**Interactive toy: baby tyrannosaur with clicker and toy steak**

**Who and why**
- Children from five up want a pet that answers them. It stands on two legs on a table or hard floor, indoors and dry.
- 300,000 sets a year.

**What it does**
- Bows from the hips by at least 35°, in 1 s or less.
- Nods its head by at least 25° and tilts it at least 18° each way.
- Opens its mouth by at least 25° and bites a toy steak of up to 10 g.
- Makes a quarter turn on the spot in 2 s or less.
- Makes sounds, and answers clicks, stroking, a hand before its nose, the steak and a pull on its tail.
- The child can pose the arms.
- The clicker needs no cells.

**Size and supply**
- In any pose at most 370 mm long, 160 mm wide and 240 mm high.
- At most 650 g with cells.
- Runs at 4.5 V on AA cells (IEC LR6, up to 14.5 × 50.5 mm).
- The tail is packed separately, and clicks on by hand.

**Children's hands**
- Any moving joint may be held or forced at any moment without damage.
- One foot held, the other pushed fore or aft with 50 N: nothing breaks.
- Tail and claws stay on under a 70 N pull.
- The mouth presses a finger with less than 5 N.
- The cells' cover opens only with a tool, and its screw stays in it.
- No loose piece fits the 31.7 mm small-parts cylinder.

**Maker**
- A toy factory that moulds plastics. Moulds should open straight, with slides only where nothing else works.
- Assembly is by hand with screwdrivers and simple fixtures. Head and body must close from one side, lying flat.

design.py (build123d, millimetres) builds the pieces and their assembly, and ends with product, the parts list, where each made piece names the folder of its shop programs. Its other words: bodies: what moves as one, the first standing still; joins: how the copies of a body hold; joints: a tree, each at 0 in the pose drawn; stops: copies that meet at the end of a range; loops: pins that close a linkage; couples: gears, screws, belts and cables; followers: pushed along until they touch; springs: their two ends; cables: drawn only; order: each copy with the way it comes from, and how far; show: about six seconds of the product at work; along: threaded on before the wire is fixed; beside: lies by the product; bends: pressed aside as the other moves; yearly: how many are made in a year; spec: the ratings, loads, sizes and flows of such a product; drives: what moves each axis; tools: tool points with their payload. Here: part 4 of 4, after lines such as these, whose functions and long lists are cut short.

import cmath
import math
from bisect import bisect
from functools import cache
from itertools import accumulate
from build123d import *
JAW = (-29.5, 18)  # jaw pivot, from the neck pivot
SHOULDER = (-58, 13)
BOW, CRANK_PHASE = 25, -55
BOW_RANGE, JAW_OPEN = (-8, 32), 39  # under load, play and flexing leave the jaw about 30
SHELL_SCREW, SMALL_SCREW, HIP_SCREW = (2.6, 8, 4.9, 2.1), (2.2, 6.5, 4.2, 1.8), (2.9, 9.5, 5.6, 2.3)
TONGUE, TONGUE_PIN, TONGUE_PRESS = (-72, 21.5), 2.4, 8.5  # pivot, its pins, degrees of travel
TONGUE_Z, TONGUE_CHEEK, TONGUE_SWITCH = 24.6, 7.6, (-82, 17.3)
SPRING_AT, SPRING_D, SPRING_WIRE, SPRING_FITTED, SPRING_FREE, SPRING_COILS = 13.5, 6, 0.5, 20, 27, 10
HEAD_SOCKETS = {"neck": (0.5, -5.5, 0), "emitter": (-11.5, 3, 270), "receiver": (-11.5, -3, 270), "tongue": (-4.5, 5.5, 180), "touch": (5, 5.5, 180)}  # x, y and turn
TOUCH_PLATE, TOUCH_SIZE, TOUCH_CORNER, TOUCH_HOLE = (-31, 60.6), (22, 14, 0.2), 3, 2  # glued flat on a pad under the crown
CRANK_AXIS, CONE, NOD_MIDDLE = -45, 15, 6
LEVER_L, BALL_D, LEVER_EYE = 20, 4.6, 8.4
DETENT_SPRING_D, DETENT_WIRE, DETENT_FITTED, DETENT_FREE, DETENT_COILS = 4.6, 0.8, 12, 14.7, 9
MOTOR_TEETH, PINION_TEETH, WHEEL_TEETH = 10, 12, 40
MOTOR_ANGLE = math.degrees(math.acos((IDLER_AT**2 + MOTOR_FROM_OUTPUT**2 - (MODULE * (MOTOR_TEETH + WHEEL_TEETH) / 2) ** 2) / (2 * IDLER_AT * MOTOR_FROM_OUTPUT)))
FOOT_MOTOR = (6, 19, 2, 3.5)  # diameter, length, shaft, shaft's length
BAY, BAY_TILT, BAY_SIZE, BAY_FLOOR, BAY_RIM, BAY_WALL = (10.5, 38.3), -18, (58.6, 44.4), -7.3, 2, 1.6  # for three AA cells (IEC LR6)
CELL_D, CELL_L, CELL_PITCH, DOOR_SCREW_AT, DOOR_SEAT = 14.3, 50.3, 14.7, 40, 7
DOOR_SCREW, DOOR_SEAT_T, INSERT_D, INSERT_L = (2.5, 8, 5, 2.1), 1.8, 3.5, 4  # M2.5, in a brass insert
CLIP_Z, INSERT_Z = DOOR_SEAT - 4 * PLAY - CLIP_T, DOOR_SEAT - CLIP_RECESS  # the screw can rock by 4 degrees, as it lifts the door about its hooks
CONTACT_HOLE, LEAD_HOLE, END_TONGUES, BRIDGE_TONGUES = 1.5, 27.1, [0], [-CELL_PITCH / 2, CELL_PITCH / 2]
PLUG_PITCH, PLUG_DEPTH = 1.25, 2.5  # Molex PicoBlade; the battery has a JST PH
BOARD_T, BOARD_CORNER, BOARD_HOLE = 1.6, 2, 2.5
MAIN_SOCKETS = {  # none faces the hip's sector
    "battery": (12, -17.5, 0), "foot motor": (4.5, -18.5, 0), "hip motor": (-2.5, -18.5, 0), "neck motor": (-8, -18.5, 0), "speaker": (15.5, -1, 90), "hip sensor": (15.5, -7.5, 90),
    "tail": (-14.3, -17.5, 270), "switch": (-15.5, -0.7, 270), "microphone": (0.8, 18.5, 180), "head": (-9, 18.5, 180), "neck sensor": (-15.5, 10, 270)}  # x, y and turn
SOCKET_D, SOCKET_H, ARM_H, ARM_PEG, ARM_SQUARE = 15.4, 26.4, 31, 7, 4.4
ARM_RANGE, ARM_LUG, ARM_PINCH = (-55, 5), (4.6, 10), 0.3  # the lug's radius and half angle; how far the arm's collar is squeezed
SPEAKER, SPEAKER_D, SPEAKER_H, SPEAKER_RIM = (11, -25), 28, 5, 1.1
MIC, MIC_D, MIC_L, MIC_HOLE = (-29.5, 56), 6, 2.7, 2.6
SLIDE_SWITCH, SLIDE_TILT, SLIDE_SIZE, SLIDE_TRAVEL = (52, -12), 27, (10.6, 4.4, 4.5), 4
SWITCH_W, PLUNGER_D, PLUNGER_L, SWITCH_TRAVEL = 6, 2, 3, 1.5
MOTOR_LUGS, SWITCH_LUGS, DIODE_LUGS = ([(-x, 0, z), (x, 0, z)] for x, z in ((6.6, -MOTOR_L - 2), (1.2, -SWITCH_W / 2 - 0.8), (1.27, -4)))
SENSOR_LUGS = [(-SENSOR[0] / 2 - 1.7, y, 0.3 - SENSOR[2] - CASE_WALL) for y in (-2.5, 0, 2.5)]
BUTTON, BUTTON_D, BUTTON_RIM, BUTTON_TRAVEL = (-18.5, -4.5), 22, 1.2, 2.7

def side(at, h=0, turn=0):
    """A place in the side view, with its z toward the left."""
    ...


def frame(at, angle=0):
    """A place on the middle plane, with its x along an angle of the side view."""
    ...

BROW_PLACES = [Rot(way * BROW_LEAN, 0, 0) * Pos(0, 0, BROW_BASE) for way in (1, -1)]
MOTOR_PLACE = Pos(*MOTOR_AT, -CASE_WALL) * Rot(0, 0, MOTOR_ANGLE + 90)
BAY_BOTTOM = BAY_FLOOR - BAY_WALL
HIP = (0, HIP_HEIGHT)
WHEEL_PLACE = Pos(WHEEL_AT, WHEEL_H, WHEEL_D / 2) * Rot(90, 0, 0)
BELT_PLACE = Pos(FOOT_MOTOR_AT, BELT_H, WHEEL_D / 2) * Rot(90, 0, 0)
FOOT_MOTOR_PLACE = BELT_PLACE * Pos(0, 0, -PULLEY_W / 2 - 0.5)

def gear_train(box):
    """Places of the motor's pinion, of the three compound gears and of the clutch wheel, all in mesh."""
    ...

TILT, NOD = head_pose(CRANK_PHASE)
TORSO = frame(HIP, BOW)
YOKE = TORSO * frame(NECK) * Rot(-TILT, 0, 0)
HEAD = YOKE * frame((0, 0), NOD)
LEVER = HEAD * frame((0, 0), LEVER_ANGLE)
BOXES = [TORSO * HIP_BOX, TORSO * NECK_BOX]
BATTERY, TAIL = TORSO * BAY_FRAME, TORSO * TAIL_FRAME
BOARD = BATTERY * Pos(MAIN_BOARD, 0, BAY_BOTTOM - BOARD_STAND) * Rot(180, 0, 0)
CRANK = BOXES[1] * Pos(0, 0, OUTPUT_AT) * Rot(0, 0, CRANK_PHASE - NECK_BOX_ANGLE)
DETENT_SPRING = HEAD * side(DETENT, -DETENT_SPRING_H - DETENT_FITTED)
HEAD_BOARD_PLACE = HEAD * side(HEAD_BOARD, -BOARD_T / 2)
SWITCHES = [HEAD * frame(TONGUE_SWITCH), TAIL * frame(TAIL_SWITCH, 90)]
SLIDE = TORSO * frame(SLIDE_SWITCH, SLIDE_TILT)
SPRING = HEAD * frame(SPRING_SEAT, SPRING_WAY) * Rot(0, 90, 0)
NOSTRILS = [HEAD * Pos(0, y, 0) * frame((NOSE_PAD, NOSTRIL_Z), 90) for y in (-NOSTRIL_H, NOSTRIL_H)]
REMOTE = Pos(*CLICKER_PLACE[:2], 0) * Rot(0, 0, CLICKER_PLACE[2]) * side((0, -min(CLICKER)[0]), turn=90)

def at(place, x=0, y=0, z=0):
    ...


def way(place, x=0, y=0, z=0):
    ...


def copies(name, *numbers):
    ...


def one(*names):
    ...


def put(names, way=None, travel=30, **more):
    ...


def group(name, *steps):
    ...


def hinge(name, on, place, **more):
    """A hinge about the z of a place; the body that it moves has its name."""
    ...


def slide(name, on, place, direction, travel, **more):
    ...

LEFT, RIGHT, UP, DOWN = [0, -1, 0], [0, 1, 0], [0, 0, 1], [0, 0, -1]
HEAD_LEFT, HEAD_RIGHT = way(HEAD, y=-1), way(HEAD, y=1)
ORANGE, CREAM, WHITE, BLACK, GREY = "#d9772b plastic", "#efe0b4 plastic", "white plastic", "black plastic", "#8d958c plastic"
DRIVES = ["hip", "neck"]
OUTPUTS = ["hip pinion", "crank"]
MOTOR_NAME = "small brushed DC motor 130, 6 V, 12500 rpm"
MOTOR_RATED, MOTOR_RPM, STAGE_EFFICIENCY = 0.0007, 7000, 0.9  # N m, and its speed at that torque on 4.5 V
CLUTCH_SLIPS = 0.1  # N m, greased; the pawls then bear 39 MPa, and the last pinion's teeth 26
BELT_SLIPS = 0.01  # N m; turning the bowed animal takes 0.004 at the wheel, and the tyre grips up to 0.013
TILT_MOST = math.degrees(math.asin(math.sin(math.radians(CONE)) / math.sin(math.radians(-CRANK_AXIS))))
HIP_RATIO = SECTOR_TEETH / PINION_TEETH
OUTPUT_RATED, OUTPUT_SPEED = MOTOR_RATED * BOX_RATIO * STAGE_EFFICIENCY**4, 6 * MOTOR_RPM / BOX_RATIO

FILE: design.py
MADE = [
    ("ABS", ORANGE, ["Torso left", "Torso right", "Battery door", "Head left", "Head right", "Leg left", "Leg right", "Inner leg left", "Inner leg right", "Foot left", "Foot right", "Sole left", "Sole right", "Clicker button"]),
    ("ABS", "#e59a62 plastic", ["Jaw left", "Jaw right"]), ("ABS", "#c8504e plastic", ["Tongue"]), ("ABS", GREY, ["Clicker front", "Clicker back"]),
    ("ABS", BLACK, ["Battery box", "Gear case", "Hip lid", "Neck lid", "Shoulder pin", "Tail socket"]), ("PVC", BLACK, ["Big claw", "Small claw"]), ("PVC", CREAM, ["Upper teeth left", "Upper teeth right", "Lower teeth"]),
    ("PVC", "#6b4a30 plastic", ["Brow left", "Brow right"]), ("PC", "#e6d21e plastic", ["Eye"]), ("TPE", ORANGE, ["Arm left", "Arm right", "Tail"]), ("TPE", "#b3261e plastic", ["Steak"]),
    ("acetal (POM)", WHITE, ["Motor pinion", "Compound gear", "Clutch wheel", "Clutch hub", "Hip pinion", "Crank", "Wheel", "Motor pulley", "Tail plug", "Jaw frame"]),
    ("PA6", WHITE, ["Sensor hub"]), ("PA6-GF30", BLACK, ["Hip sector", "Hip hub", "Neck yoke", "Neck lever"]), ("cold-heading steel C10C", "steel", ["Output shaft"]), ("free-cutting steel 11SMnPb30", "steel", ["Hip axle", "Jaw pin"]),
    ("spring steel", "steel", ["Jaw spring", "Detent spring", "Clicker leaf"]), ("spring steel", "nickel", ["End contact", "Bridge contact"]), ("copper", "copper", ["Touch plate"]), ("FR4", "green", ["Main board", "Head board"])]
BOUGHT = [
    (MOTOR_NAME, "steel", {"Motor": 16.6, "Motor shaft": 0.3}), ("planetary gear motor 6 x 19, 136:1, 4.5 V, 300 rpm, 9 mN m rated", "steel", {"Foot motor": 1.3, "Foot motor shaft": 0.1}),
    ("rotary position sensor 10k, 11 x 11, D-hole 4, endless", BLACK, {"Angle sensor": 0.35, "Sensor rotor": 0.05}), ("push switch 6 x 6, momentary, 1.5 travel, 1.2 N, 30 V 0.1 A", BLACK, {"Push switch": 0.35, "Switch plunger": 0.03}),
    ("detector switch 6 x 6, momentary, 1.5 travel, 0.3 N, 12 V 10 mA", BLACK, {"Detector switch": 0.3, "Detector plunger": 0.03}), ("round drive belt, rubber NBR, 1.5 cord, 44 long", "black rubber", {"Belt": 0.1}),
    ("captive pan head screw M2.5 x 8, grooved for a 1.9 clip", "blackened steel", {"Door screw": 0.5}),
    ("slide switch SP3T, 10.6 x 4.4, 2 mm travel, lever 5, no frame legs, 12 V 0.1 A", BLACK, {"Slide switch": 0.5, "Slide lever": 0.03}), ("speaker 28 x 5, 8 ohm, 0.5 W", "steel", {"Speaker": 5.5}), ("electret microphone 6 x 2.7, -42 dB", "aluminium", {"Microphone": 0.2}),
    ("infrared LED 5 mm, 940 nm, 20 mA", BLACK, {"Infrared emitter": 0.3}), ("infrared phototransistor 5 mm, 940 nm", BLACK, {"Infrared receiver": 0.3}), ("O-ring 10x2", "black rubber", {"Tyre": 0.15})]
pieces = {name: {"folder": name.lower().replace(" ", "_"), "material": material, "finish": finish} for material, finish, names in MADE for name in names}
pieces |= {name: {"bought": bought, "finish": finish, "grams": grams} for bought, finish, parts in BOUGHT for name, grams in parts.items()}
pieces |= {name: {"bought": f"TAPPING {d}x{length}", "finish": "blackened steel"} for name, (d, length, *_) in (("Shell screw", SHELL_SCREW), ("Small screw", SMALL_SCREW), ("Hip screw", HIP_SCREW))}
pieces |= {"Cell": {"bought": "CELL AA", "grams": 23}, "Idler pin": {"bought": "ISO2338 2.5x16"}, "Nod pin": {"bought": "ISO2338 4x28"}, "Detent ball": {"bought": "BALL 5"},
           "Door clip": {"bought": "DIN6799 1.9"}, "Door insert": {"bought": "INSERT M2.5x4"}}
pieces["Door screw"]["threads"] = [{"male": True, "d": DOOR_SCREW[0], "pitch": 0.45, "from": [0, 0, CLIP_Z - DOOR_SEAT - DOOR_SEAT_T], "to": [0, 0, -DOOR_SCREW[1]]}]
for name in ("End contact", "Bridge contact", "Clicker leaf"):
    pieces[name]["flexible"] = True

bodies = {
    "legs": one("Leg left", "Leg right"),
    "torso": [*one("Torso left", "Torso right", "Battery door", "Battery box", "Main board", "Speaker", "Microphone", "Slide switch", "Hip lid", "Neck lid", "Push switch", "Door screw", "Door clip", "Door insert"), *copies("Cell", 1, 2, 3),
              *(f"{name}-{k}" for name in ("End contact", "Bridge contact", "Gear case", "Motor", "Idler pin", "Angle sensor") for k in (1, 2)), *copies("Shell screw", 1, 2, 3, 4), *copies("Small screw", *range(1, 7))],
    "yoke": one("Neck yoke", "Nod pin"),
    "head": [*one("Head left", "Head right", "Brow left", "Brow right", "Neck lever", "Detent ball", "Detent spring", "Infrared emitter", "Infrared receiver", "Head board", "Touch plate", "Upper teeth left", "Upper teeth right", "Jaw spring"), *copies("Eye", 1, 2), *copies("Shell screw", 5, 6, 7, 8), *copies("Small screw", 7, 8)],
    "jaw": [*one("Jaw frame", "Jaw pin", "Jaw left", "Jaw right", "Lower teeth", "Detector switch"), "Shell screw-9"],
    "tongue": one("Tongue"), "tongue switch": one("Detector plunger"), "tail": one("Tail plug", "Tail socket", "Tail"), "tail switch": one("Switch plunger"), "left arm": one("Arm left", "Shoulder pin"), "right arm": ["Arm right-1", "Shoulder pin-2"],
    "wheel": one("Wheel", "Tyre"), "foot motor": one("Foot motor shaft", "Motor pulley"), "power switch": one("Slide lever"), "clicker button": one("Clicker button")}
# A hand that forces the hip slips its clutch, and one that forces the head or shuts the open jaw lifts the lever's ball, until shell meets shell: 8 degrees past the hip's range, and 1 to 3 past the nod's.
# The arms rise fully only while the head leans away from them.
# Tongue and tail are pushed back by the springs in their switches
joints = [
    {**hinge("hip", "legs", side(HIP), range=[bow - BOW for bow in BOW_RANGE]), "moves": "torso"},
    {**hinge("tilt", "torso", YOKE * Rot(0, -90, 0), range=[-TILT_MOST - TILT, TILT_MOST - TILT]), "moves": "yoke"},
    {**hinge("nod", "yoke", HEAD * side((0, 0)), range=[NOD_MIDDLE - CONE - NOD, NOD_MIDDLE + CONE - NOD]), "moves": "head"},
    hinge("jaw", "head", HEAD * side(JAW), range=[0, JAW_OPEN]), hinge("wheel", "legs", WHEEL_PLACE), hinge("foot motor", "legs", BELT_PLACE),
    hinge("tongue", "jaw", HEAD * side(TONGUE), range=[0, TONGUE_PRESS], holds_by="load"),
    *(hinge(f"{name} arm", "torso", TORSO * side(SHOULDER, h), range=list(ARM_RANGE), holds_by=one(f"Arm {name}", f"Torso {name}"), after={"crank": turn})
      for name, h, turn in (("left", SOCKET_H, 0), ("right", -SOCKET_H, -2 * CRANK_PHASE))),
    slide("tail", "torso", TAIL, (1, 0, 0), SWITCH_TRAVEL, holds_by="hand"),
    slide("tongue switch", "jaw", SWITCHES[0], (0, 0, -1), SWITCH_TRAVEL), slide("tail switch", "torso", SWITCHES[1], (0, 0, -1), SWITCH_TRAVEL),
    slide("power switch", "torso", SLIDE, (1, 0, 0), SLIDE_TRAVEL, holds_by=one("Slide lever", "Slide switch")), slide("clicker button", "legs", REMOTE * Pos(*BUTTON, 0), (0, 0, -1), BUTTON_TRAVEL)]
couples = [{"follows": "hip pinion", "drive": "hip", "ratio": HIP_RATIO, "between": one("Hip pinion", "Hip sector")},
           {"follows": "foot motor", "drive": "wheel", "between": one("Motor pulley", "Wheel"), "belt": "Belt-1"}]
# Pressed on a knurl: clutch hubs and the door's insert. On flats: hip pinion, crank, sensor hubs and the motor's pulley. Pressed, and shut in as well: motors, pins and the tongue's switch.
joins = [
    *([f"{name}-1", f"Head {hand}-1", "glue"] for hand, names in (("left", ["Brow left", "Infrared emitter", "Eye", "Upper teeth left"]), ("right", ["Brow right", "Infrared receiver", "Touch plate", "Upper teeth right"])) for name in names),
    ["Eye-2", "Head right-1", "glue"], [*one("Lower teeth", "Jaw right"), "glue"], [*one("Jaw pin", "Jaw frame"), "press"], [*one("Detector switch", "Jaw frame"), "press"], [*one("Nod pin", "Neck yoke"), "press"],
    *([f"{name}-{k}", "Battery box-1", "snap"] for name in ("End contact", "Bridge contact") for k in (1, 2)), [*one("Tail socket", "Tail plug"), "snap"], [*one("Tail socket", "Tail"), "glue"], [*one("Door insert", "Battery box"), "press"],
    [*one("Motor pulley", "Foot motor shaft"), "press"], [*one("Foot motor", "Sole right"), "glue"], [*one("Sole left", "Foot left"), "glue"]]
for k, hand in ((1, "left"), (2, "right")):
    joins += [[name, f"Foot {hand}-1", "glue"] for name in (f"Leg {hand}-1", f"Inner leg {hand}-1", f"Big claw-{k}", *copies("Small claw", 2 * k - 1, 2 * k))] + [[f"Arm {hand}-1", f"Shoulder pin-{k}", "glue"]]

gearboxes = []
for k, (name, output, box) in enumerate(zip(DRIVES, OUTPUTS, BOXES), 1):
    motor, motor_shaft, motor_pinion, case, idler, shaft, wheel, hub, sensor, rotor, key = (f"{part}-{k}" for part in (
        "Motor", "Motor shaft", "Motor pinion", "Gear case", "Idler pin", "Output shaft", "Clutch wheel", "Clutch hub", "Angle sensor", "Sensor rotor", "Sensor hub"))
    gears, last, up, down = copies("Compound gear", 3 * k - 2, 3 * k - 1, 3 * k), f"{output.capitalize()}-1", way(box, z=1), way(box, z=-1)
    train = [f"{name} motor", *(f"{name} gear {n}" for n in (1, 2, 3)), output]
    bodies |= dict(zip(train, [[motor_shaft, motor_pinion], *([gear] for gear in gears), [shaft, wheel, hub, key, rotor, last]]))
    joints += [hinge(joint, "torso", place) for joint, place in zip(train, gear_train(box))][::-1]
    meshes = [motor_pinion, *gears, wheel]
    couples += [{"follows": train[n], "drive": train[n + 1], "ratio": -WHEEL_TEETH / (PINION_TEETH if n else MOTOR_TEETH), "between": meshes[n:n + 2]} for n in (3, 2, 1, 0)]
    joins += [[a, b, "press"] for a, b in ((motor, case), (idler, case), (motor_pinion, motor_shaft), (hub, shaft), (key, shaft), (last, shaft))] + [[sensor, case, "glue"]]
    gearboxes.append(group(f"{name} shaft", put(shaft), put(hub, up)))  # its plain end goes through the gears, which wouldn't pass the knurl
    gearboxes.append(group(
        f"{name} gearbox", put(case), put([motor, motor_shaft], down), *(put(part, up) for part in (motor_pinion, idler, *gears, wheel, f"@{name} shaft", f"{name.capitalize()} lid-1")),
        put(copies("Small screw", 2 * k - 1, 2 * k), up), put(key, down), put([sensor, rotor], down), put(last, up)))


def leg_steps(k, hand, outward, inward):
    claws = put([f"Big claw-{k}", *copies("Small claw", 2 * k - 1, 2 * k)], DOWN)
    sole = [put("Sole left-1", DOWN)] if k == 1 else [put("@drive sole", DOWN), put(copies("Small screw", 11, 12), DOWN)]
    return [
        group(f"{hand} foot", put(f"Foot {hand}-1"), claws, *sole),
        group(f"{hand} leg", put(f"Leg {hand}-1"), put(f"@{hand} foot", inward), put(f"Inner leg {hand}-1", inward), put(f"Shell screw-{9 + k}", inward)),
        put(f"@{hand} leg", outward, 50), put(f"Hip screw-{k}", outward)]


SWUNG_SHUT = {"at": at(HEAD * side(JAW)), "axis": HEAD_LEFT, "angle": JAW_OPEN}
# Leads are soldered, and gears and bearings greased, before each shell is closed. The right leg goes on early, with its lead threaded through the hip.
# All plugs go into the main board while the battery box, with its try-me cells and its door, lies face up beside the torso. Pinion and sector go in with their marks together.
# A fixture holds the loose members of a group and sets the depth of what is pressed on a plain pin.
order = [
    *gearboxes,
    group("jaw frame", put("Jaw frame-1"), put("Jaw pin-1", HEAD_LEFT, 45), put(one("Detector switch", "Detector plunger"), HEAD_LEFT), put(one("Lower teeth", "Tongue"), way(HEAD, z=1))),
    group("yoke", put("Neck yoke-1"), put("Neck lever-1", way(YOKE, z=-1)), put("Nod pin-1", HEAD_LEFT)),
    group("left of head", put("Head left-1"), put("Eye-1", HEAD_LEFT), put("Upper teeth left-1", HEAD_RIGHT), put("Infrared emitter-1", path=[way(HEAD, x=8), way(HEAD, y=30)]),
          put("Brow left-1", way(HEAD * BROW_PLACES[0], z=1)), put("Jaw left-1", HEAD_LEFT, 40, turn=SWUNG_SHUT)),
    group("head", put("Head right-1"), put("Eye-2", HEAD_RIGHT), put("Upper teeth right-1", HEAD_LEFT), put("Infrared receiver-1", path=[way(HEAD, x=8), way(HEAD, y=-30)]),
          put("Brow right-1", way(HEAD * BROW_PLACES[1], z=1)), put("Jaw right-1", HEAD_RIGHT, 40, turn=SWUNG_SHUT),
          *(put(name, HEAD_LEFT, 60) for name in (*one("Touch plate", "Head board"), copies("Small screw", 7, 8), *one("Detent spring", "Detent ball"), "@yoke", "@jaw frame", "Jaw spring-1", "@left of head", copies("Shell screw", 5, 6, 7, 8, 9))),
          put("@neck gearbox", way(BOXES[1], z=-1))),
    group("door", put("Battery door-1"), put("Door screw-1", way(BATTERY, z=1)), put("Door clip-1", way(BATTERY, x=1))),
    group("battery box", put("Battery box-1"), put(["Door insert-1", *copies("End contact", 1, 2), *copies("Bridge contact", 1, 2)], way(BATTERY, z=1)), put("Main board-1", way(BOARD, z=1)), put(copies("Small screw", 5, 6), way(BOARD, z=1)),
          *(put(name, way(BATTERY, z=1)) for name in (*copies("Cell", 1, 2, 3), "@door"))),
    group("left of torso", put("Torso left-1"), put("Shoulder pin-1", RIGHT), put("Arm left-1", LEFT)),
    group("foot motor", put(one("Foot motor", "Foot motor shaft")), put("Motor pulley-1", LEFT)),
    group("wheel", put("Wheel-1"), put("Tyre-1", RIGHT)),
    group("drive sole", put("Sole right-1"), put("@foot motor", UP), put("@wheel", UP), put("Belt-1", in_place="wound")),
    put("Torso right-1"), put("Shoulder pin-2", LEFT), put("Arm right-1", RIGHT), put("Hip hub-1", LEFT, 70), *leg_steps(2, "right", RIGHT, LEFT),
    *(put(name, LEFT, 70) for name in (*one("Hip axle", "Speaker", "Microphone"), one("Slide switch", "Slide lever"), one("Push switch", "Switch plunger"), "Tail plug-1", "@hip gearbox", "@head", "@battery box", "Hip sector-1", "@left of torso", copies("Shell screw", 1, 2, 3, 4))),
    *leg_steps(1, "left", LEFT, RIGHT),
    group("tail", put("Tail-1"), put("Tail socket-1", way(TAIL, x=-1))), put("@tail", way(TAIL, x=1)),
    group("clicker", put("Clicker back-1"), *(put(name, way(REMOTE, z=1)) for name in one("Clicker leaf", "Clicker button", "Clicker front")), put(copies("Small screw", 9, 10), way(REMOTE, z=-1))),
    put("@clicker", UP), put("Steak-1", UP)]


# ---------------------------------------------------------------- wiring

def plug(name):
    """Body and place of a plug in its socket."""
    body, board, (x, y, turn) = ("torso", BOARD, MAIN_SOCKETS[name]) if name in MAIN_SOCKETS else ("head", HEAD_BOARD_PLACE, HEAD_SOCKETS[name])
    return body, board * Pos(x, y, BOARD_T + PLUG_DEPTH) * Rot(0, 0, turn)


def run(body, place, *points):
    return [(body, (place * Pos(*point)).position) for point in points]


def wires(d, colours, lugs, route, socket, pin=0):
    """A wire from each lug. They run side by side along the route, three abreast, and end in one plug."""
    body, end = plug(socket)
    inward, cables = Vector(way(end, z=-1)), []
    for k, (colour, lug) in enumerate(zip(colours.split(), lugs)):
        row, column = k // 3 - (len(lugs) - 1) // 3 / 2, k % 3 - (min(len(lugs), 3) - 1) / 2
        stops, across = [lug, *route, *run(body, end, (pin + (k - (len(lugs) - 1) / 2) * PLUG_PITCH, 0, 0))], Vector(way(end, x=1))
        legs = [(b - a).normalized() for (_, a), (_, b) in zip(stops, stops[1:])]
        headings = [legs[0], *((a + b).normalized() for a, b in zip(legs, legs[1:])), inward]
        through = []
        for n in reversed(range(len(stops))):
            across = (across - headings[n] * across.dot(headings[n])).normalized()
            point = stops[n][1] + (across * column + across.cross(headings[n]) * row) * (d if 0 < n < len(stops) - 1 else 0)
            through.insert(0, [stops[n][0], [round(v, 2) for v in point], [round(v, 3) for v in headings[n]]])
        cables.append({"d": d, "finish": f"{colour} plastic", "through": through})
    return cables


# Supply: three AA cells, 4.5 V, through a PTC fuse that holds 1.1 A, a MOSFET that blocks reversed cells and one that the slide switch works, to VBAT (1.8 A at most); +3V3 from an MCP1700, 250 mA.
# Hip and neck motors: VBAT, one AT8833 that limits each to 0.5 A (their clutches slip at 0.35 A), AWG 28. Foot motor: VBAT, DRV8837, 0.3 A at most (its belt slips before it stalls), through the right hip and down the leg.
# Speaker: VBAT, PAM8301, 0.4 W. Angle sensors and microphone: +3V3, to the controller's ADC. Tail switch: a controller input. There is no brake and no stop button: the gears' friction holds the pose.
# Nine wires of AWG 32 pass the neck to the head board, which has the eye lamps (VBAT, 50 mA), +2V8 from an MCP1700 for the touch chip alone, and the plugs of the nose's infrared pair, the touch plate and the tongue switch.
# Every lead from the torso to the main board, and the emitter's from the head's left half, is at least 70 long, to be plugged in the open. None comes near the hip's sector or pinion.
# The slide switch has a four-way plug with its last way empty, which fits neither three-way socket of the angle sensors
# Hot melt holds the wires to the shells on both sides of the neck, the jaw and the hip; neither it nor the plugs' housings are drawn
cables = [
    *wires(1.2, "red", run("torso", BATTERY, (LEAD_HOLE + 0.4, CELL_PITCH, BAY_FLOOR + 1.6)),
           run("torso", BATTERY, (LEAD_HOLE + 0.2, CELL_PITCH, BAY_BOTTOM))
           + run("torso", TORSO, (33, 15.5, 19.5), (32, 18.5, 16.5), (30, 20, 14.5), (27, 20.5, 13), (12, 20, 14)), "battery", -1),
    *wires(1.2, "black", run("torso", BATTERY, (-LEAD_HOLE - 0.4, -CELL_PITCH, BAY_FLOOR + 1.6)),
           run("torso", BATTERY, (-LEAD_HOLE - 0.3, -CELL_PITCH, BAY_BOTTOM))
           + run("torso", TORSO, (-20.5, -14, 32), (-19.5, -10, 27.5), (7.5, 15, 16)), "battery", 1),
    *wires(0.6, "red black blue yellow orange brown green grey white", run(*plug("neck"), *[(k * PLUG_PITCH, 0, 0) for k in range(-4, 5)]),
           run("head", HEAD, (-40, -8.5, 42), (-29.5, -12.5, 33.5), (-16.5, -14, 19.5), (5, -10, 3))
           + run("torso", TORSO, (-39.5, -8, 33), (-33.5, -10.5, 23), (-25, -14, 18.5), (-19, -16.5, 19)), "head"),
    *wires(0.9, "red black", run("torso", BOXES[0] * MOTOR_PLACE, *MOTOR_LUGS),
           run("torso", TORSO, (31.5, 24.5, 5.5), (25, 18.5, 5.5), (21.5, 7.5, 6.5), (16.5, 4.5, 10.5), (-3.5, 16, 15.5)), "hip motor"),
    *wires(0.9, "red black", run("torso", BOXES[1] * MOTOR_PLACE, *MOTOR_LUGS),
           run("torso", TORSO, (-3.5, 5.5, -17), (4, 1, -9.5), (6.5, 5, 1.5), (-7, 16, 16)), "neck motor"),
    *wires(0.7, "red black", run("legs", FOOT_MOTOR_PLACE, *[(x, 0, -FOOT_MOTOR[1]) for x in (-1.5, 1.5)]),
           run("legs", Location(), (-1.5, 47, 11), (1, 45, 14), (5, 39.5, 16.5), (6.5, 36.5, 21), (-7, 37, 46.5), (-6.5, 40, 59), (-9, 42.5, 82))
           + run("torso", TORSO, (-3.5, 32.5, 10), (0, 23.5, 15.5), (2, 19.5, 19)), "foot motor"),
    *wires(0.7, "yellow yellow", run("torso", TORSO * frame(SPEAKER), (-2.5, -9, 3.6), (2.5, -9, 3.6)),
           run("torso", TORSO, (-10, -10, -1), (-11.5, -4, 5.5), (-7.5, 1.5, 8.5), (0, 4, 11)), "speaker"),
    *wires(0.7, "red white black", run("torso", BOXES[0] * Rot(0, 0, MOTOR_ANGLE), *SENSOR_LUGS),
           run("torso", TORSO, (12.5, 14, 4.5), (16.5, 20.5, 0), (22.5, 18, -4.5), (24.5, 7, -3), (14, 7, 12.5)), "hip sensor"),
    *wires(0.7, "red white black", run("torso", BOXES[1] * Rot(0, 0, MOTOR_ANGLE), *SENSOR_LUGS),
           run("torso", TORSO, (-23, -15, -11), (-17.5, -20.5, -12.5), (-10.5, -22, -3), (-16.5, -11.5, 21.5)), "neck sensor"),
    *wires(0.7, "blue black", run("torso", SWITCHES[1], *SWITCH_LUGS),
           run("torso", TORSO, (80.5, 2.5, 18.5), (66, 11, -1), (56.5, 18.5, 3.5), (29, 8, -13), (15.5, 14.5, -13), (4, 7.5, 11.5), (-5, 12, 17)), "tail"),
    *wires(0.7, "black green white", run("torso", SLIDE, *[(x, 0, SLIDE_SIZE[2] / 2 + 3) for x in (-1, 1, 3)]),
           run("torso", TORSO, (41, 4.5, -10), (32, 5, -13), (18.5, 4, -14.5), (4.5, -0.5, 3.5), (-8.5, -3, 15)), "switch", -PLUG_PITCH / 2),
    *wires(0.7, "white black", run("torso", TORSO * frame(MIC), *[(x, 0, -MIC_L - 0.3) for x in (-1, 1)]),
           run("torso", TORSO, (-30, -2, 51), (-35.5, -18.5, 41), (-34.5, -21.5, 24.5), (-20, -20.5, 14.5), (-6.5, -19, 16.5)), "microphone"),
    *wires(0.7, "red black", run("head", NOSTRILS[0], *DIODE_LUGS),
           run("head", HEAD, (-79, -7, 41.5), (-57, -6.5, 38), (-47.5, -9, 40.5), (-46.5, -10.5, 47), (-56.5, -10, 53)), "emitter"),
    *wires(0.7, "white black", run("head", NOSTRILS[1], *DIODE_LUGS),
           run("head", HEAD, (-74.5, -3, 41), (-64.5, -6.5, 45.5)), "receiver"),
    *wires(0.7, "green", run("head", HEAD * frame(TOUCH_PLATE), (-TOUCH_HOLE, 0, 0)),
           run("head", HEAD, (-39, -6, 57.5), (-43.5, -6, 56)), "touch", -0.6),
    *wires(0.7, "blue black", run("jaw", SWITCHES[0], *SWITCH_LUGS),
           run("jaw", SWITCHES[0], (0.5, -3.5, -3.5))
           + run("jaw", HEAD, (-78.5, -7.5, 13), (-60.5, -4, 15.5), (-52.5, -3, 17), (-38, -4.5, 18))
           + run("head", HEAD, (-34.5, -12.5, 26.5), (-43, -8, 35), (-51, -8.5, 55.5)), "tongue"),
]

product = {
    "name": "Interactive baby tyrannosaur",
    "yearly": 300000,
    "pieces": pieces, "bodies": bodies, "joins": joins, "joints": joints, "couples": couples, "order": order, "cables": cables,
    "loops": [{"between": ["crank", "head"], "type": "slot", "along": way(CRANK, z=1), "at": at(LEVER, LEVER_L), "axis": way(LEVER, x=1)}],
    "followers": [{"joint": "jaw", "between": one("Jaw frame", "Neck yoke"), "toward": -1}, {"joint": "tongue switch", "between": one("Detector plunger", "Tongue"), "toward": -1},
                  {"joint": "tail switch", "between": one("Switch plunger", "Tail plug"), "toward": -1}],
    "springs": [{"copy": "Jaw spring-1", "from": ["jaw", at(SPRING)], "to": ["head", at(SPRING, z=SPRING_FITTED)]},
                {"copy": "Detent spring-1", "from": ["head", at(DETENT_SPRING)], "to": ["head", at(DETENT_SPRING, z=DETENT_FITTED)]}],
    "bends": [one("Clicker leaf", "Clicker button")],
    "stops": [{"joint": "tail", "at": SWITCH_TRAVEL, "between": one("Tail plug", "Torso right")}, {"joint": "jaw", "at": 0, "between": one("Jaw frame", "Head right")},
              *({"joint": f"{hand} arm", "at": end, "between": [f"Shoulder pin-{k}", f"Torso {hand}-1"]} for k, hand in ((1, "left"), (2, "right")) for end in ARM_RANGE)],
    "drives": [
        {"joint": "hip", "by": one("Motor", "Motor shaft"), "rated": round(OUTPUT_RATED * HIP_RATIO * STAGE_EFFICIENCY, 2), "peak": round(CLUTCH_SLIPS * HIP_RATIO * STAGE_EFFICIENCY, 2), "speed": round(OUTPUT_SPEED / HIP_RATIO)},
        {"joint": "crank", "by": ["Motor-2", "Motor shaft-2"], "rated": round(OUTPUT_RATED, 3), "peak": CLUTCH_SLIPS, "speed": round(OUTPUT_SPEED)},
        {"joint": "wheel", "by": one("Foot motor", "Foot motor shaft"), "rated": 0.007, "peak": BELT_SLIPS, "speed": 1200}],
    "tools": [{"on": "Tongue-1", "at": at(HEAD, TONGUE_SWITCH[0], 0, TONGUE_Z + 6), "payload_kg": 0.01}],
    "beside": one("Clicker front", "Steak"),
    "show": [{"light": True, "move": {"hip": BOW_RANGE[0] - BOW}, "seconds": 1}, {"move": {"crank": 360}, "seconds": 2}, {"move": {"hip": BOW_RANGE[1] - BOW, "crank": 540, "wheel": 720}, "seconds": 1.5}, {"move": {"hip": 0, "crank": 720}, "seconds": 1.5}],
    "spec": {"volts": 4.5, "grams": 560},
}
